**Product**
A guitar tuning machine: the player turns a small button, and a post winds one string to pitch. It is sold in sets of six for in-line headstocks.

**Who needs it**
Guitar builders, and players replacing worn machines. They want smooth tuning that stays put and never needs oil.

**Market**
- 600,000 machines a year
- Mid-priced: cost matters, but so does feel

**Must fit**
- Headstock 13 to 16 mm thick, with a 9.8 to 10 mm hole centred at most 14 mm from its edge
- Our standard front bushing: M8 x 0.75, needing 5 mm of thread. It steadies a 6 mm post about 15 mm in front of the headstock's back face
- One 2.2 mm wood screw, its pilot drilled on fitting
- Machines 24 mm apart, with 5 mm of finger room between buttons

**Strings**
- Up to 1.5 mm thick
- Hole at least 5 mm above the thickest headstock; post top at most 16 mm above the thinnest
- Pull in tune up to 100 N. Rated pull 150 N on strings up to 0.4 mm, 120 N on thicker ones

**Tuning**
- 14 to 20 button turns per post turn, endless both ways
- Button anticlockwise, seen from its end, turns the post anticlockwise, seen from the front
- Holds the rated pull with nothing to lock by hand
- Button torque at most 0.04 N m with the string slack and 0.12 N m at 100 N
- On reversing, the string responds within an eighth of a turn
- Button drag can be reset without dismantling

**Size and mass**
- Body, without the button, at most 11 mm behind the headstock
- At most 35 g, so that the neck does not dip

**Environment**
Sweaty hands, dust, stage and room climates. No lubrication by the owner. Immersion is not required.

**Making**
We have the usual resources of a small-hardware maker: presswork, bar and milling shops, gear cutting, casting, moulding, sintering, heat treatment, plating and assembly, with outside forging, grinding, wire forming and catalogue fasteners.

**Design reasoning**

**What the string asks**

The post's waist is 4.8 mm across, so a 0.4 mm string lies at a radius of 2.6 mm. At 150 N it turns the post with 150 x 2.6 = 390 N mm, and at 100 N with 260 N mm. A 1.5 mm string at 120 N gives 120 x 3.15 = 378 N mm, so 390 N mm governs. The side pull acts 22.3 mm in front of the headstock's back face, which makes it a bending problem as well.

**1. A drive that holds by itself**

A single-start worm and an 18-tooth wheel give 18:1 and turn the button's axis through a right angle.

- One spur pair loses on size: even for 14:1, a 12-tooth pinion of module 0.5 would need a 168-tooth wheel, 84 mm across. It would also need a brake.
- A two-start worm needs 28 teeth even for 14:1, so the wheel grows to about 14 mm. Its lead angle on a 5 mm pitch diameter is 11.5°, which runs back.

Module 0.5 on a 5 mm worm gives a lead angle of asin(0.5/5) = 5.7°. It locks by itself if the mesh friction exceeds tan 5.7° x cos 20° = 0.094. Module 0.6 would raise the angle to 6.9° and widen the wheel. The worm is left-handed, to give the asked direction.

The wheel's pitch diameter is 9.05 mm and the centre distance 7.02 mm. The wheel pushes the worm along its axis with 390/4.52 = 86 N at the rated pull and 57 N at 100 N, or 315/4.52 = 70 N if the string is 1.5 mm thick.

**2. One closed box for gears and bearings**

An open frame with a pressed cover is cheap, but leaves the teeth to dust and loses grease. A die-cast zinc box holds the grease and every bearing but the front bushing. Its depth adds up as follows:

- bearing wall 2.36 mm and end play 0.14
- wheel 3.6
- washer and screw head 2.6
- gap 0.4 and cap floor 0.8

That makes 9.9 mm behind the wood.

The shaft's bores step down from 6.3 to 6.2 to 4.0 mm, so the shaft goes in from one end. The 6.2 mm bore breaks into the wheel's pocket, and that opening is where the gears mesh.

**3. Holding a tall post**

Without the bushing, 100 N x 22.3 mm = 2.2 N m would fall on a bearing about 2.2 mm long. With it, the bushing takes about 100 x 23.5/16.2 = 145 N and the journal 45 N the other way.

The post's shoulder rests on the floor of the collar, and the wheel lies under the same wall, so one wall holds the post both ways. The post's end stops 0.2 mm short of the wheel's face, so the screw clamps the wheel and not the post. The screw's head is no wider than the wheel's 5 mm hole, so a 6 mm washer goes under it.

**4. Preload and feel**

Plain washers under the button screw would lose their load with the first hundredths of wear. A conical spring washer loses it more slowly, by about 13 N with each 0.01 mm, but is slack after 0.05 mm. The screw is run home until the spring is flat, then backed off 45°, which is 0.4 x 45/360 = 0.05 mm. The disc-spring formula gives 66 N there and 127 N flat.

With normal stringing, the worm's thrust passes through the screw, button and outer washers into the neck. Stringing the other way, it passes through a steel thrust washer into the step of the bore. A nylon washer is meant as the outer sliding face, and a second steel washer keeps the spring's rim from digging into it.

**5. Room in the row**

The button is 17.4 mm wide and sweeps a circle under 18 mm. Its axis lies only 4.3 mm behind the wood, so it must turn beyond the headstock's edge. The neck therefore carries the shaft out to 15.2 mm from the post's axis, and the button starts at 17.0 mm.

The screw tab slants at 45°. Pointing along the row, it would make the body 11.3 + 13.1 = 24.4 mm long on a 24 mm spacing. Slanted, it makes 21.4 mm. Three spikes share the turning load with the tab screw, which alone would carry 390/10.3 = 38 N.

**Making 600,000 a year**

- **Housing, button, cap:** die-cast zinc, chrome plated. The shapes need draft and rounded edges. The housing's bearing bores and thread are cut afterwards, and running fits allow for plating.
- **Post, worm shaft:** free-cutting steel, turned from bar, with milled flats. The post is nickel plated, the shaft blackened. The worm has a run-out groove at each end.
- **Wheel:** brass against the steel worm; turned, broached and hobbed. It has no hub in the hob's way.
- **Steel washers:** stamped spring steel. The conical one is hardened after forming.
- **Glide washer:** moulded PA6.
- **Bought:** ISO 7045 screws M2.5 x 6 and M2 x 8, ISO 7089 M2.5 washer, grease.

**Assembly**

1. Put the thrust washer on the shaft and slide both into the housing from the open end.
2. Add the greased glide, flat and spring washers, then the button.
3. Run the button screw home and back it off 45°. A nylon patch keeps its setting.
4. Turn the wheel into mesh from the back.
5. Pass the post through the collar and key it into the wheel.
6. Fit the seat washer and the thread-locked wheel screw, to 0.2 N m.
7. Pack with grease, press in the cap and run the gears in.

**Check against the brief**

- **Ratio, direction, endless turning:** met, 18:1.
- **Holding the rated pull:** to be tested. If grease lowers friction to 0.06, the wheel drives the worm with about 8 N mm and the spring's edge, which then carries the whole thrust of 86 N, resists with 86 x 0.06 x 2.05 = 11 N mm. That margin is small under vibration. The brass teeth's root stress and wear under 86 N have still to be worked out.
- **Torque, string slack:** to be tested. At a friction of 0.1, slipping at the worm's shoulder and the spring's edge, it is 66 x 0.1 x (2.55 + 2.05) = 30 N mm, or 0.030 N m. A spring 0.01 mm high gives 79 N, and 79 x 0.1 x 4.6 = 36 N mm, or 0.036 N m. Backed off only 30°, the spring would match the rated thrust with 87 N, but the torque would be 0.040 N m, and 0.046 N m with a high spring. The price of 45° is that the rated pull lifts the worm up to 0.02 mm off its shoulder. A friction above 0.11 would still miss, so the slack torque has to be measured on greased machines.
- **Torque at 100 N:** to be tested; estimated at about 0.05 N m, or 0.08 N m when strung the other way.
- **Response on reversing:** to be tested. New, the 0.05 mm backlash is 11° of button and the socket's play 4°. Once bedded in, the total may reach an estimated 32°, against 45° allowed.
- **Resetting the drag:** met, from the button's tip. Overtightening can crush the nylon, so a torque limit for running the screw home must be fixed and given to the owner.
- **Body depth:** met, 9.9 mm.
- **Spacing and finger room:** met, with a body 21.4 mm long and 6 mm between buttons.
- **Headstock edge:** met, 3 mm clear.
- **String hole and post top:** met, 6.3 mm above the thickest headstock and 14.5 mm above the thinnest.
- **String thickness:** met, 2 mm hole.
- **Bushing thread:** met, 6.8 mm.
- **Headstock hole:** met. The plated collar is 9.77 mm. The 0.2 mm fillet at its foot is wider than the hole and would press into the wood, so it is sunk in a ring groove 0.3 mm deep in the mounting face. That leaves 1.66 mm of wall above the wheel's pocket, more than the neck's 1.2 mm.
- **Tab screw:** met, 2.5 mm hole.
- **Mass:** met, 29 g.
- **Dust, sweat and no oiling:** to be tested. Close fits keep the grease in; it is not watertight.
- **Cost:** not costed.

Other trade-offs:

- The machine must never be strung without its bushing.
- The spring's free height must be held to 0.40 to 0.41 mm. One 0.01 mm low gives about 53 N, and 100 N on the string is then enough to lift the worm off its shoulder; with a 1.5 mm string, 100 N does so even against the spring's intended 66 N. Disc springs this thin are normally made to +0.10/-0.05 mm, so this stays open: before release the spring must get more travel for the same load, or be sorted by height.
- The wheel has no throat, so tooth contact starts as a point and must bed in.

design.py (build123d, millimetres) builds the pieces and their assembly, and ends with product, the parts list, where each made piece names the folder of its shop programs. Its other words: bodies: what moves as one, the first standing still; joins: how the copies of a body hold; joints: a tree, each at 0 in the pose drawn; holds_by: the pair that keeps a setting, or hand, or load; flexible: thin and springy; couples: gears, screws, belts and cables; order: each copy with the way it comes from, and how far; show: about six seconds of the product at work; stands: false if it is held, hung or bolted down; mounted: what a wall, door or bench holds; part_of: the larger machine; yearly: how many are made in a year; spec: the ratings, loads, sizes and flows of such a product; lead: screwed in along its way; tolerances: datums, sizes and fits that matter, by piece.

FILE: design.py
"""Sealed guitar tuning machine, 18:1, for a six-in-line headstock; mounting face up."""
from collections import namedtuple
from math import acos, asin, cos, degrees, pi, radians, sin, tan

from build123d import *


# Worm gear: single start, left-handed, so that the button raises the pitch anticlockwise
# Friction in the mesh and at the thrust washers locks it against the string
MODULE, TEETH, PRESSURE_ANGLE, BACKLASH = 0.5, 18, 20, 0.05
WORM_PITCH_D, WORM_L = 5, 5.6
WHEEL_D, WHEEL_W = 10, 3.6
TOOTH_FOOT = 1.25 * MODULE
LEAD_ANGLE = degrees(asin(MODULE / WORM_PITCH_D))
LEAD = pi * MODULE / cos(radians(LEAD_ANGLE))
WHEEL_PITCH_D = TEETH * LEAD / pi
WHEEL_LEAD = pi * WHEEL_PITCH_D / tan(radians(LEAD_ANGLE))
CENTRES = (WORM_PITCH_D + WHEEL_PITCH_D) / 2
WORM_D, WORM_ROOT_D = WORM_PITCH_D + 2 * MODULE, WORM_PITCH_D - 2 * TOOTH_FOOT
WORM_ROOT_W = LEAD / 2 - 2 * TOOTH_FOOT * tan(radians(PRESSURE_ANGLE))

# Plays before plating, which takes 0.024 from each, and 0.04 at the post's journal
PLAY, END_PLAY, SOCKET_PLAY = 0.07, 0.14, 0.1
WALL_BAND, JOURNAL_BAND = 0.045, 0.03  # plus or minus, on the two lengths that set the post's end play
KEY_BAND = 0.02  # plus or minus, on the shaft's tapered end and on each of its flats, so that the button never seats on them

# Draft and edges
DRAFT, CORE_DRAFT, STEP_DRAFT = 1, 2, 10
EDGE_R, ROOT_R, CHAMFER = 0.4, 0.2, 0.3

# ISO 7045 pan head screws, and the depth to which their holes are tapped
Screw = namedtuple("Screw", "d pitch length head_d head_h tapped")
WHEEL_SCREW = Screw(2.5, 0.45, 6, 5, 2.1, 6.6)
BUTTON_SCREW = Screw(2, 0.4, 8, 4, 1.6, 5.4)
TAP_RUN_OUT, TAP_MOUTH, DRILL_POINT = 1.2, 0.1, 118

# Housing: the origin is on the post's axis, in the mounting face
BOX_W, BARREL_R, WORM_DROP = 14.5, 4.2, 4.3
BOX_H = WORM_DROP + BARREL_R
FRONT = CENTRES + BARREL_R / cos(radians(DRAFT)) + WORM_DROP * tan(radians(DRAFT))
NECK_ROOT, NECK_ROOT_D, NECK_END, NECK_END_D = 6.6, 8.3, 15.2, 6.4
COLLAR_D, COLLAR_TOP_D, COLLAR_H, COLLAR_CHAMFER = 9.75, 9.6, 8, 0.4  # enters a headstock hole of 9.8 to 10 mm when plated
GROOVE_D, GROOVE_DEPTH = 10.4, 0.3  # round the collar's foot, so that its fillet stays clear of the wood
BUSHING_D, BUSHING_PITCH, BUSHING_MOUTH_D = 8, 0.75, 8.2  # M8 x 0.75 for the hex bushing
BUSHING_DEPTH = 6.8
TAB_ANGLE, TAB_REACH, TAB_R, TAB_FLARE, TAB_T, TAB_ROOT_R = 135, 10.3, 2.8, 10, 1.9, 0.6
TAB_HOLE_D = 2.5  # for a 2.2 mm wood screw
PANEL_DEPTH, PANEL_RIM, PANEL_RIB, PANEL_BACK, PANEL_RING_R = 0.4, 0.8, 2, 2, 5.7
SPIKE_CIRCLE_R, SPIKE_D, SPIKE_TIP_D, SPIKE_H, SPIKES = 6.2, 1.1, 0.2, 0.7, 3
POST_BORE, PAD_D, PAD_H = 5, 7.4, 0.4
POCKET_D, BACK = 10.4, 8.7
CAP_SEAT_D, CAP_SEAT_DEPTH = 10.8, 1.6
END_BORE = 6.3
END_BORE_TO, CHAMBER_D, CHAMBER_TO, NECK_BORE = -4.5, 6.2, 6.8, 4
WHEEL_TOP = WORM_DROP - WHEEL_W / 2
BEARING_WALL = WHEEL_TOP - END_PLAY

# String post: the origin is in its shoulder
POST_D, WAIST_D, WAIST_FROM, WAIST_TO, HEAD_TO, POST_H, HEAD_R = 6, 4.8, 18.6, 25.9, 26.6, 27.5, 0.6
STRING_HOLE_D, STRING_HOLE_Z, STRING_SINK_D = 2, 22.3, 4.9
POST_FLATS, KEY_PLAY, KEY_LEAD_IN, CLAMP_GAP = 3.8, 0.04, 0.7, 0.2
POST_END = WHEEL_TOP + WHEEL_W - CLAMP_GAP  # short of the wheel's face, so that the screw clamps the wheel

# Washers: the button screw presses a conical spring washer, which holds the worm on its shoulder and sets the drag
# It gives 66 N as fitted (53 N if it is 0.01 low) and 127 N flat, against the string's thrust of 57 N in tune and 86 N as rated
WASHER_D, WASHER_BORE, WASHER_T = 6.1, 4.2, 0.4
GLIDE_D, GLIDE_BORE, GLIDE_T = 6.2, 4.2, 1.1
SPRING_BORE, SPRING_T, SPRING_FREE_H = 4.1, 0.3, 0.4
BACK_OFF = 45  # degrees of the button screw from home, where the spring washer is flat
SPRING_H = SPRING_T + BUTTON_SCREW.pitch * BACK_OFF / 360  # as fitted
SEAT_WASHER_D, SEAT_WASHER_BORE, SEAT_WASHER_T = 6, 2.7, 0.5  # ISO 7089, under the wheel screw
BUTTON_AT = NECK_END + GLIDE_T + WASHER_T + SPRING_H

# Worm shaft: the origin is in the middle of the worm
SHAFT_FROM, SHAFT_TO, RELIEF_D, RELIEF_W = -7, 24.1, 3.6, 2.2
SHAFT_FLATS, FLATS_FROM, FLATS_RUN_OUT_R, TIP_CHAMFER = 3.2, 16.5, 2, 0.2
KEY_TAPER = 0.5  # of the shaft's end and of the button's socket, so that they bear along their whole length
SHOULDER_AT = CHAMBER_TO - WASHER_T

# Button: the origin is in the face of its boss
BUTTON_L, BUTTON_W, BUTTON_T, BUTTON_CROWN_R, BUTTON_TAPER = 12.8, 17.4, 7.2, 23, 2.5
BUTTON_SIDE_FROM, BUTTON_SIDE_TO, BUTTON_EDGE_R = 2.2, 10.1, 0.7
ROOT_CORNER_R, TIP_CORNER_R = 0.8, 2
BOSS_D, BOSS_L = 6, 0.3
SOCKET_DEPTH, SCREW_SEAT, SCREW_HOLE_D, HEAD_HOLE_D = 7.7, 10.7, 2.3, 4.2

# Back cap: its spigot is clear of the seat; the press fit is on its ribs, whose circle is CRUSH larger than the seat
CAP_D, CAP_T, CAP_FLOOR, SPIGOT_H, SPIGOT_BORE, SPIGOT_PLAY = 12.6, 1.2, 0.8, 1.5, 8.4, 0.16
RIBS, RIB_R, RIB_LEAD_IN, CRUSH = 6, 0.25, 20, 0.08

FACE_Z = CAP_T + BACK
BUTTON_TURN = -10
POST_TURN = (180 + BUTTON_TURN) / TEETH

ON_BASE = (Align.CENTER, Align.CENTER, Align.MIN)
WORM_AXIS = Plane.YZ.shift_origin((0, -CENTRES, -WORM_DROP))


def slope(angle, length):
    return length * tan(radians(angle))


def double_d(d, flats):
    with BuildSketch() as section:
        Circle(d / 2)
        Rectangle(d + 1, flats, mode=Mode.INTERSECT)
    return section.sketch


def tapped_hole(screw):
    """The screw's hole from z = 0 downward, with its drill's run-out and point."""
    r, core, drilled = screw.d / 2, (screw.d - screw.pitch) / 2, screw.tapped + TAP_RUN_OUT
    with BuildPart() as hole:
        with BuildSketch(Plane.XZ):
            Polygon((0, 0), (0, -drilled - slope(90 - DRILL_POINT / 2, core)), (core, -drilled), (core, -screw.tapped), (r, -screw.tapped),
                    (r, -TAP_MOUTH), (r + TAP_MOUTH, 0), align=None)
        revolve(axis=Axis.Z)
    return hole.part


def housing_body():
    """The outside of the housing."""
    with BuildPart() as body:
        # Gear box and screw tab
        with BuildSketch():
            Circle(BOX_W / 2)
            Rectangle(BOX_W, FRONT, align=(Align.CENTER, Align.MAX))
        extrude(amount=-BOX_H)
        with BuildSketch(Plane.XY.rotated((0, 0, TAB_ANGLE))):
            with BuildLine():
                tip = CenterArc((TAB_REACH, 0), TAB_R, TAB_FLARE - 90, 180 - 2 * TAB_FLARE)
                flanks = [PolarLine(tip @ end, TAB_REACH - TAB_R, 180 + flare) for end, flare in ((0, TAB_FLARE), (1, -TAB_FLARE))]
                Line(flanks[0] @ 1, flanks[1] @ 1)
            make_face()
        extrude(amount=TAB_T, dir=(0, 0, -1))
        draft(body.faces().filter_by(Axis.Z, reverse=True), Plane.XY, -DRAFT)
        # Round under the worm, then the tab's roots and the rims of the top and bottom faces
        fillet(body.edges().group_by(Axis.Z)[0].sort_by(Axis.Y)[0], BARREL_R)
        fillet(body.edges().filter_by_position(Axis.Z, 0.1 - TAB_T, -0.1).sort_by_distance((0, 0, 0))[:2], TAB_ROOT_R)
        bottom, _, top = body.faces().filter_by(Plane.XY).sort_by(Axis.Z)
        fillet([*top.edges(), bottom.edges().sort_by(Axis.Y)[-1]], EDGE_R)
        # Neck
        with BuildSketch(Plane.XY.offset(-WORM_DROP).shift_origin((0, -CENTRES, -WORM_DROP))) as neck:
            Polygon((NECK_ROOT, 0), (NECK_END, 0), (NECK_END, NECK_END_D / 2), (NECK_ROOT, NECK_ROOT_D / 2), align=None)
            fillet(neck.vertices().group_by(Axis.X)[-1].sort_by(Axis.Y)[-1], EDGE_R)
        revolve(axis=Axis(WORM_AXIS.origin, WORM_AXIS.z_dir))
        # Collar, standing in its ring groove
        with Locations((0, 0, -GROOVE_DEPTH)):
            Cone(GROOVE_D / 2, GROOVE_D / 2 + slope(STEP_DRAFT, GROOVE_DEPTH), GROOVE_DEPTH, align=ON_BASE, mode=Mode.SUBTRACT)
            Cone(COLLAR_D / 2, COLLAR_TOP_D / 2, COLLAR_H + GROOVE_DEPTH, align=ON_BASE)
        chamfer(body.edges().sort_by(Axis.Z)[-1], COLLAR_CHAMFER)
        fillet(body.edges(Select.ALL).filter_by(GeomType.CIRCLE).filter_by(lambda e: abs(e.radius - COLLAR_D / 2) < 1e-3), ROOT_R)
        # Two sunk panels in the mounting face
        with BuildSketch() as panels:
            with Locations((0, -PANEL_BACK)):
                Rectangle(BOX_W - 2 * PANEL_RIM, FRONT - PANEL_RIM - PANEL_BACK, align=(Align.CENTER, Align.MAX))
            Circle(PANEL_RING_R, mode=Mode.SUBTRACT)
            Rectangle(PANEL_RIB, 2 * FRONT, mode=Mode.SUBTRACT)
            fillet(panels.vertices(), EDGE_R)
        extrude(amount=-PANEL_DEPTH, taper=STEP_DRAFT, mode=Mode.SUBTRACT)
        # Spikes that bite into the headstock
        with PolarLocations(SPIKE_CIRCLE_R, SPIKES, start_angle=180, angular_range=180, endpoint=True):
            Cone(SPIKE_D / 2, SPIKE_TIP_D / 2, SPIKE_H, align=ON_BASE)
        # Raised seat of the cap
        with Locations((0, 0, -BACK)):
            Cone(CAP_D / 2, CAP_D / 2 + slope(STEP_DRAFT, BACK - BOX_H), BACK - BOX_H, align=ON_BASE)
    return body.part


def tab_hole():
    with BuildPart() as hole:
        with Locations((0, 0, -TAB_T)), PolarLocations(TAB_REACH, 1, TAB_ANGLE):
            Cone(TAB_HOLE_D / 2 + slope(CORE_DRAFT, TAB_T), TAB_HOLE_D / 2, TAB_T, align=ON_BASE)
    return hole.part


def wheel_pocket():
    """The cored room of the wheel, from the cap's seat to the thrust pad."""
    roof, seat = BEARING_WALL - PAD_H, BACK - CAP_SEAT_DEPTH
    with BuildPart() as pocket:
        with BuildSketch(Plane.XZ) as profile:
            Polygon((0, -BACK), (CAP_SEAT_D / 2, -BACK), (CAP_SEAT_D / 2, -seat), (POCKET_D / 2, -roof), (PAD_D / 2 + PAD_H, -roof),
                    (PAD_D / 2, -BEARING_WALL), (0, -BEARING_WALL), align=None)
            fillet(profile.vertices().group_by(Axis.Y)[-1].sort_by(Axis.X)[-1], EDGE_R)
        revolve(axis=Axis.Z)
    return pocket.part


def make_housing():
    with BuildPart() as housing:
        add(housing_body())
        add(tab_hole(), mode=Mode.SUBTRACT)
        add(wheel_pocket(), mode=Mode.SUBTRACT)
        # Bushing thread and the post's bearing
        with Locations((0, 0, COLLAR_H)):
            CounterSinkHole(BUSHING_D / 2, BUSHING_MOUTH_D / 2, BUSHING_DEPTH, 90)
        Cylinder((BUSHING_D - BUSHING_PITCH) / 2, COLLAR_H, align=ON_BASE, mode=Mode.SUBTRACT)
        CounterSinkHole(POST_BORE / 2, POST_BORE / 2 + ROOT_R, WHEEL_TOP, 90)
        # Stepped bore of the worm shaft
        for d, to in ((END_BORE, END_BORE_TO), (CHAMBER_D, CHAMBER_TO), (NECK_BORE, NECK_END)):
            with BuildSketch(WORM_AXIS.offset(-BOX_W / 2)):
                Circle(d / 2)
            extrude(amount=BOX_W / 2 + to, mode=Mode.SUBTRACT)
    return housing.part


def make_string_post():
    r, journal = POST_D / 2, (POST_BORE - PLAY) / 2
    with BuildPart() as post:
        with BuildSketch(Plane.XZ) as profile:
            with BuildLine():
                Polyline((0, POST_H), (0, -POST_END), (journal - KEY_LEAD_IN, -POST_END), (journal, KEY_LEAD_IN - POST_END), (journal, 0), (r, 0), (r, WAIST_FROM))
                ThreePointArc((r, WAIST_FROM), (WAIST_D / 2, (WAIST_FROM + WAIST_TO) / 2), (r, WAIST_TO))
                Line((r, WAIST_TO), (r, HEAD_TO))
                TangentArc((0, POST_H), (r, HEAD_TO), tangent=(1, 0))
            make_face()
            fillet(profile.vertices().sort_by_distance((journal, 0))[0], ROOT_R)
            fillet(profile.vertices().sort_by_distance((r, HEAD_TO))[0], HEAD_R)
        revolve(axis=Axis.Z)
        # String hole, countersunk at both ends
        for side in (Plane.XZ, Plane.XZ.reverse()):
            with Locations(side.shift_origin((0, 0, STRING_HOLE_Z)).offset(r)):
                CounterSinkHole(STRING_HOLE_D / 2, STRING_SINK_D / 2, POST_D, 90)
        # Flats and thread for the wheel
        with BuildSketch(Plane.XY.offset(-POST_END)):
            Circle(r)
            Rectangle(POST_D, POST_FLATS - KEY_PLAY, mode=Mode.SUBTRACT)
        extrude(amount=POST_END - WHEEL_TOP, mode=Mode.SUBTRACT)
        with Locations(Location((0, 0, -POST_END), (180, 0, 0))):
            add(tapped_hole(WHEEL_SCREW), mode=Mode.SUBTRACT)
    return post.part


def tooth_flank(r, side):
    """The point at radius r on the involute flank of the tooth that lies along x."""
    involute = lambda radius: tan(a := acos(min(base / radius, 1))) - a
    base = WHEEL_PITCH_D / 2 * cos(radians(PRESSURE_ANGLE))
    half = (LEAD / 2 - BACKLASH) / WHEEL_PITCH_D + involute(WHEEL_PITCH_D / 2) - involute(r)
    return Vector(r * cos(half), side * r * sin(half))


def make_worm_wheel():
    # Helical teeth, hobbed straight through: the worm beds its own throat into them as the gears are run in
    pitch, tip = WHEEL_PITCH_D / 2, WHEEL_D / 2
    root, base, twist = pitch - TOOTH_FOOT, pitch * cos(radians(PRESSURE_ANGLE)), -360 * WHEEL_W / WHEEL_LEAD
    with BuildSketch() as tooth:
        with BuildLine():
            for side in (1, -1):
                Line(tooth_flank(root - 0.1, side), tooth_flank(base, side))
                ThreePointArc(*(tooth_flank(r, side) for r in (base, (base + tip) / 2, tip)))
            for r in (root - 0.1, tip):
                Line(tooth_flank(r, 1), tooth_flank(r, -1))
        make_face()
    with BuildSketch() as section:
        Circle(root)
        with PolarLocations(0, TEETH, start_angle=-twist / 2):
            add(tooth.sketch)
        fillet(section.vertices().sort_by_distance((0, 0, 0))[:2 * TEETH], ROOT_R)
    with BuildPart() as wheel:
        with Locations((0, 0, -WHEEL_W / 2)):
            add(Solid.extrude_linear_with_rotation(section.sketch.face(), (0, 0, 0), (0, 0, WHEEL_W), twist))
        extrude(double_d(POST_BORE, POST_FLATS), WHEEL_W, both=True, mode=Mode.SUBTRACT)
    return wheel.part


def worm_thread():
    """The worm alone: a blank with chamfered ends, less one groove a lead."""
    root, outside = WORM_ROOT_D / 2, WORM_D / 2 + 0.1
    mouth = WORM_ROOT_W / 2 + slope(PRESSURE_ANGLE, outside - root)
    with BuildPart() as groove:
        with BuildSketch(Plane.XZ):
            Polygon((root, WORM_ROOT_W / 2), (root, -WORM_ROOT_W / 2), (outside, -mouth), (outside, mouth), align=None)
        sweep(path=Edge.make_helix(LEAD, LEAD, WORM_PITCH_D / 2, lefthand=True), is_frenet=True)
    with BuildPart() as worm:
        Cylinder(WORM_D / 2, WORM_L, rotation=(0, 0, 90))
        chamfer(worm.edges().filter_by(GeomType.CIRCLE), CHAMFER)
        for turn in range(-3, 3):
            with Locations((0, 0, turn * LEAD)):
                add(groove.part, mode=Mode.SUBTRACT)
    return worm.part


def make_worm_shaft():
    journal, collar, shank, relief = (END_BORE - PLAY) / 2, WORM_D / 2, (NECK_BORE - PLAY) / 2, RELIEF_D / 2
    reach, taper = WORM_L / 2 + RELIEF_W, slope(KEY_TAPER, SHAFT_TO - FLATS_FROM)
    with BuildPart() as shaft:
        with BuildSketch(Plane.XZ) as profile:
            Polygon((0, SHAFT_FROM), (journal - CHAMFER, SHAFT_FROM), (journal, SHAFT_FROM + CHAMFER), (journal, -reach - CHAMFER),
                    (journal - CHAMFER, -reach), (relief, -reach), (relief, reach), (collar, reach), (collar, SHOULDER_AT), (shank, SHOULDER_AT),
                    (shank, FLATS_FROM), (shank - taper, SHAFT_TO - TIP_CHAMFER), (shank - taper - TIP_CHAMFER, SHAFT_TO), (0, SHAFT_TO), align=None)
            fillet(profile.vertices().sort_by_distance((shank, SHOULDER_AT))[0], ROOT_R)
        revolve(axis=Axis.Z)
        add(worm_thread())
        # Flats and thread for the button
        with BuildSketch(Plane.YZ):
            for side in (1, -1):
                y = SHAFT_FLATS / 2 + FLATS_RUN_OUT_R
                SlotArc(Edge.make_line((side * y, FLATS_FROM), (side * (y - taper), SHAFT_TO)), 2 * FLATS_RUN_OUT_R)
        extrude(amount=collar, both=True, mode=Mode.SUBTRACT)
        with Locations((0, 0, SHAFT_TO)):
            add(tapped_hole(BUTTON_SCREW), mode=Mode.SUBTRACT)
    return shaft.part


def button_body():
    """The outside of the button: a paddle with crowned faces and curved ends, on a round boss."""
    half = BUTTON_W / 2
    with BuildPart() as body:
        with BuildSketch(Plane.XZ) as outline:
            with BuildLine():
                root = ThreePointArc((-half, BUTTON_SIDE_FROM), (0, BOSS_L), (half, BUTTON_SIDE_FROM))
                tip = ThreePointArc((-half, BUTTON_SIDE_TO), (0, BUTTON_L), (half, BUTTON_SIDE_TO))
                Line(root @ 0, tip @ 0)
                Line(root @ 1, tip @ 1)
            make_face()
            fillet(outline.vertices().sort_by(Axis.Y)[2:], TIP_CORNER_R)
            fillet(outline.vertices().sort_by(Axis.Y)[:2], ROOT_CORNER_R)
        extrude(amount=BUTTON_T / 2 + 0.5, both=True, taper=DRAFT)
        for side in (1, -1):
            with Locations(Location((0, side * (BUTTON_T / 2 - BUTTON_CROWN_R), 0), (side * BUTTON_TAPER, 0, 0))):
                Cylinder(BUTTON_CROWN_R, 3 * BUTTON_L, mode=Mode.INTERSECT)
        fillet([edge for crown in body.faces().sort_by(SortBy.AREA)[-2:] for edge in crown.edges()], BUTTON_EDGE_R)
        Cylinder(BOSS_D / 2, SOCKET_DEPTH / 2, align=ON_BASE)
        fillet(body.edges().sort_by(Axis.Z)[0], ROOT_R)
    return body.part


def button_cores():
    """The socket, a sliding fit on the shaft's tapered end, and the stepped hole of the screw."""
    over = SOCKET_PLAY - 2 * slope(KEY_TAPER, BUTTON_AT - FLATS_FROM)
    with BuildPart() as socket:
        extrude(double_d(NECK_BORE - PLAY + over, SHAFT_FLATS + over), SOCKET_DEPTH, taper=KEY_TAPER)
    with BuildPart() as screw_hole:
        with BuildSketch(Plane.XZ):
            Polygon((0, SOCKET_DEPTH), (SCREW_HOLE_D / 2, SOCKET_DEPTH), (SCREW_HOLE_D / 2 + slope(CORE_DRAFT, SCREW_SEAT - SOCKET_DEPTH), SCREW_SEAT),
                    (HEAD_HOLE_D / 2, SCREW_SEAT), (HEAD_HOLE_D / 2 + slope(CORE_DRAFT, BUTTON_L + 1 - SCREW_SEAT), BUTTON_L + 1), (0, BUTTON_L + 1), align=None)
        revolve(axis=Axis.Z)
    return socket.part, screw_hole.part


def make_button():
    with BuildPart() as button:
        add(button_body())
        add(button_cores(), mode=Mode.SUBTRACT)
    return button.part


def make_back_cap():
    spigot, floor = (CAP_SEAT_D - SPIGOT_PLAY) / 2, CAP_FLOOR - CAP_T
    with BuildPart() as cap:
        with BuildSketch(Plane.XZ) as profile:
            Polygon((0, -CAP_T), (CAP_D / 2, -CAP_T), (CAP_D / 2, 0), (spigot, 0), (spigot - slope(DRAFT, SPIGOT_H), SPIGOT_H),
                    (SPIGOT_BORE / 2 + slope(STEP_DRAFT, SPIGOT_H - floor), SPIGOT_H), (SPIGOT_BORE / 2, floor), (0, floor), align=None)
            fillet([profile.vertices().sort_by_distance(p)[0] for p in ((CAP_D / 2, -CAP_T), (SPIGOT_BORE / 2, floor))], EDGE_R)
        revolve(axis=Axis.Z)
        # Crush ribs, each with a lead-in
        with PolarLocations((CAP_SEAT_D + CRUSH) / 2 - RIB_R, RIBS):
            Cylinder(RIB_R, SPIGOT_H - EDGE_R, align=ON_BASE)
            with Locations((0, 0, SPIGOT_H - EDGE_R)):
                Cone(RIB_R, RIB_R - slope(RIB_LEAD_IN, EDGE_R), EDGE_R, align=ON_BASE)
    return cap.part


def make_thrust_washer():
    with BuildPart() as washer:
        Cylinder(WASHER_D / 2, WASHER_T, align=ON_BASE)
        Hole(WASHER_BORE / 2)
    return washer.part

def make_glide_washer():
    with BuildPart() as washer:
        Cylinder(GLIDE_D / 2, GLIDE_T, align=ON_BASE)
        fillet(washer.edges().filter_by(GeomType.CIRCLE), ROOT_R)
        Hole(GLIDE_BORE / 2)
    return washer.part


def make_spring_washer():
    """At its free height: it stands into the button by as much as the screw presses it."""
    inner, outer = SPRING_BORE / 2, WASHER_D / 2
    with BuildPart() as washer:
        with BuildSketch(Plane.XZ):
            Polygon((outer, 0), (outer, SPRING_T), (inner, SPRING_FREE_H), (inner, SPRING_FREE_H - SPRING_T), align=None)
        revolve(axis=Axis.Z)
    return washer.part

def make_seat_washer():
    with BuildPart() as washer:
        Cylinder(SEAT_WASHER_D / 2, SEAT_WASHER_T, align=ON_BASE)
        Hole(SEAT_WASHER_BORE / 2)
    return washer.part


def pan_head_screw(screw):
    r, head, top, arm = screw.d / 2, screw.head_d / 2, screw.head_h, screw.d / 2
    with BuildPart() as body:
        with BuildSketch(Plane.XZ):
            with BuildLine():
                side = Polyline((0.6 * head, top), (0, top), (0, -screw.length), (r - CHAMFER, -screw.length), (r, CHAMFER - screw.length),
                                (r, 0), (head, 0), (head, 0.45 * top))
                RadiusArc(side @ 0, side @ 1, top)
            make_face()
        revolve(axis=Axis.Z)
        # Cross recess
        for turn in (0, 90):
            with BuildSketch(Plane.XZ.rotated((0, 0, turn))):
                Polygon((-arm, top), (-arm / 3, top / 3), (arm / 3, top / 3), (arm, top), align=None)
            extrude(amount=arm / 4, both=True, mode=Mode.SUBTRACT)
    return body.part


def make_wheel_screw():
    return pan_head_screw(WHEEL_SCREW)


def make_button_screw():
    return pan_head_screw(BUTTON_SCREW)


if __name__ == "__main__":
    on_face = Pos(0, 0, FACE_Z)
    on_post = on_face * Rot(0, 0, POST_TURN)
    on_shaft = on_face * Location(WORM_AXIS) * Rot(0, 0, BUTTON_TURN)
    under_wheel = on_post * Pos(0, 0, -WHEEL_TOP - WHEEL_W - SEAT_WASHER_T)
    thrust_washer = make_thrust_washer()
    assembly = Compound(children=[
        on_face * make_housing(),  # Housing-1
        Pos(0, 0, CAP_T) * make_back_cap(),  # Back cap-1
        on_post * make_string_post(),  # String post-1
        on_post * Pos(0, 0, -WORM_DROP) * make_worm_wheel(),  # Worm wheel-1
        under_wheel * make_seat_washer(),  # Seat washer-1
        under_wheel * Rot(180, 0, 0) * make_wheel_screw(),  # Wheel screw, thread lock-1
        on_shaft * make_worm_shaft(),  # Worm shaft-1
        on_shaft * Pos(0, 0, SHOULDER_AT) * thrust_washer,  # Thrust washer-1
        on_shaft * Pos(0, 0, NECK_END) * make_glide_washer(),  # Glide washer-1
        on_shaft * Pos(0, 0, NECK_END + GLIDE_T) * thrust_washer,  # Thrust washer-2
        on_shaft * Pos(0, 0, BUTTON_AT - SPRING_H) * make_spring_washer(),  # Spring washer-1
        on_shaft * Pos(0, 0, BUTTON_AT) * make_button(),  # Button-1
        on_shaft * Pos(0, 0, BUTTON_AT + SCREW_SEAT) * make_button_screw(),  # Button screw, thread lock-1
    ])

TUNED_PULL, RATED_PULL, WINDING_R = 100, 150, 2.6  # string pull in N, on its coil round the waist
WORM_AT = [0, -CENTRES, FACE_Z - WORM_DROP]
KEY_AT = BUTTON_AT + SOCKET_DEPTH / 2  # where the shaft's end and the socket are gauged
KEY_FALL = slope(KEY_TAPER, KEY_AT - FLATS_FROM)
product = {
    "name": "Sealed guitar tuning machine",
    "yearly": 600000,
    "pieces": {
        # "zinc" is die-casting alloy 3, and "chrome" is copper, nickel and chrome
        "Housing": {"folder": "housing", "material": "zinc", "finish": "chrome"},
        "Back cap": {"folder": "back_cap", "material": "zinc", "finish": "chrome"},
        "String post": {"folder": "string_post", "material": "free-cutting steel 11SMnPb30", "finish": "nickel"},
        "Worm wheel": {"folder": "worm_wheel", "material": "brass C360", "finish": "brass"},
        "Worm shaft": {"folder": "worm_shaft", "material": "free-cutting steel 11SMnPb30", "finish": "blackened steel"},
        "Thrust washer": {"folder": "thrust_washer", "material": "spring steel", "finish": "blackened steel"},
        "Glide washer": {"folder": "glide_washer", "material": "PA6", "finish": "#77797c plastic"},
        "Spring washer": {"folder": "spring_washer", "material": "spring steel", "finish": "blackened steel", "flexible": True},
        "Button": {"folder": "button", "material": "zinc", "finish": "chrome"},
        "Seat washer": {"bought": "ISO7089 M2.5", "finish": "zinc steel"},
        "Wheel screw, thread lock": {"bought": "ISO7045 M2.5x6", "finish": "zinc steel"},  # tightened to 0.2 N m
        "Button screw, thread lock": {"bought": "ISO7045 M2x8", "finish": "nickel"},  # a nylon patch; run home, then backed off by BACK_OFF
    },
    "bodies": {
        # The washers are not keyed: each is listed with the body that it mostly stays with
        "housing": ["Housing-1", "Back cap-1", "Thrust washer-1", "Glide washer-1"],
        "worm": ["Worm shaft-1", "Thrust washer-2", "Spring washer-1", "Button-1", "Button screw, thread lock-1"],
        "post": ["String post-1", "Worm wheel-1", "Seat washer-1", "Wheel screw, thread lock-1"],
    },
    "joins": [["Back cap-1", "Housing-1", "press"]],
    "joints": [
        {"name": "button", "type": "hinge", "on": "housing", "moves": "worm", "at": WORM_AT, "axis": [1, 0, 0],
         "holds_by": ["Thrust washer-2", "Glide washer-1"]},  # pressed by the spring washer; the mesh and the inner washer hold too
        {"name": "post", "type": "hinge", "on": "housing", "moves": "post", "at": [0, 0, FACE_Z], "axis": [0, 0, 1]},
    ],
    "couples": [{"follows": "post", "drive": "button", "ratio": 1 / TEETH, "between": ["Worm wheel-1", "Worm shaft-1"]}],
    "order": [
        {"put": ["Housing-1"]},
        {"group": "worm", "steps": [{"put": ["Worm shaft-1"]}, {"put": ["Thrust washer-1"], "from": [1, 0, 0], "travel": 20}]},
        {"put": ["@worm"], "from": [-1, 0, 0], "travel": 35},
        *[{"put": [copy], "from": [1, 0, 0], "travel": 12} for copy in ("Glide washer-1", "Thrust washer-2", "Spring washer-1", "Button-1", "Button screw, thread lock-1")],
        {"put": ["Worm wheel-1"], "from": [0, 0, -1], "travel": 9, "lead": -WHEEL_LEAD, "at": [0, 0, 0]},
        {"put": ["String post-1"], "from": [0, 0, 1], "travel": 16},
        *[{"put": [copy], "from": [0, 0, -1], "travel": 10} for copy in ("Seat washer-1", "Wheel screw, thread lock-1")],
        {"put": ["Back cap-1"], "from": [0, 0, -1], "travel": 4},  # gears and washers are first greased; the grease is not drawn
    ],
    "show": [{"move": {"button": 1620}, "seconds": 4.5, "steady": True}, {"move": {"button": 1440}, "seconds": 1.5}],
    "stands": False,
    "mounted": ["Housing-1"],  # by a hex bushing with its washer and a wood screw, fitted on the guitar and not drawn
    "part_of": "guitar",
    "tolerances": {  # before plating
        # From the collar's floor, the post's bearing and the neck's bore: the worm's end bearing and the thrust pad
        "Housing": {"datums": [[0, POST_D / 2 - 0.1, 0], [0, POST_BORE / 2, -BEARING_WALL / 2], [NECK_END - 2, -CENTRES, NECK_BORE / 2 - WORM_DROP]],
                    "features": [{"at": [SHAFT_FROM + 1, -CENTRES, -WORM_DROP], "d": END_BORE, "size": "H7", "position": BACKLASH},
                                 {"at": [0, POST_D / 2, -BEARING_WALL], "place": WALL_BAND}]},
        # From the shoulder and the journal: the wheel's seat at the root of the flats
        "String post": {"datums": [[0, POST_D / 2 - 0.1, 0], [0, (POST_BORE - PLAY) / 2, -WHEEL_TOP / 2]],
                        "features": [{"at": [0, (POST_BORE + POST_FLATS) / 4, -WHEEL_TOP], "place": JOURNAL_BAND}]},
        # From the journals' axis: the tapered end and its two flats
        "Worm shaft": {"datums": [[(NECK_BORE - PLAY) / 2, 0, (SHOULDER_AT + NECK_END) / 2]],
                       "features": [{"at": [(NECK_BORE - PLAY) / 2 - KEY_FALL, 0, KEY_AT], "size": [-KEY_BAND, KEY_BAND]},
                                    *[{"at": [0, side * (SHAFT_FLATS / 2 - KEY_FALL), KEY_AT], "place": KEY_BAND} for side in (1, -1)]]},
        # The socket, whose flats are on the same core pin
        "Button": {"features": [{"at": [(NECK_BORE - PLAY + SOCKET_PLAY) / 2 - KEY_FALL, 0, SOCKET_DEPTH / 2], "size": [-0.01, 0.055]}]},
    },
    "spec": {
        "size": [40, 26, 37.5],
        "grams": 29,
        "mates": [["Housing-1", "M8x0.75"]],
        "work": [{"drive": "button", "by": "finger", "out": "post", "travel": 360 / TEETH, "newtons": TUNED_PULL * WINDING_R}],
        # The string's torque only: its side pull goes through the mounting bushing, without which the tuner must not be strung
        "loads": [{"joint": "post", "newton_metres": RATED_PULL * WINDING_R / 1000}],
    },
}
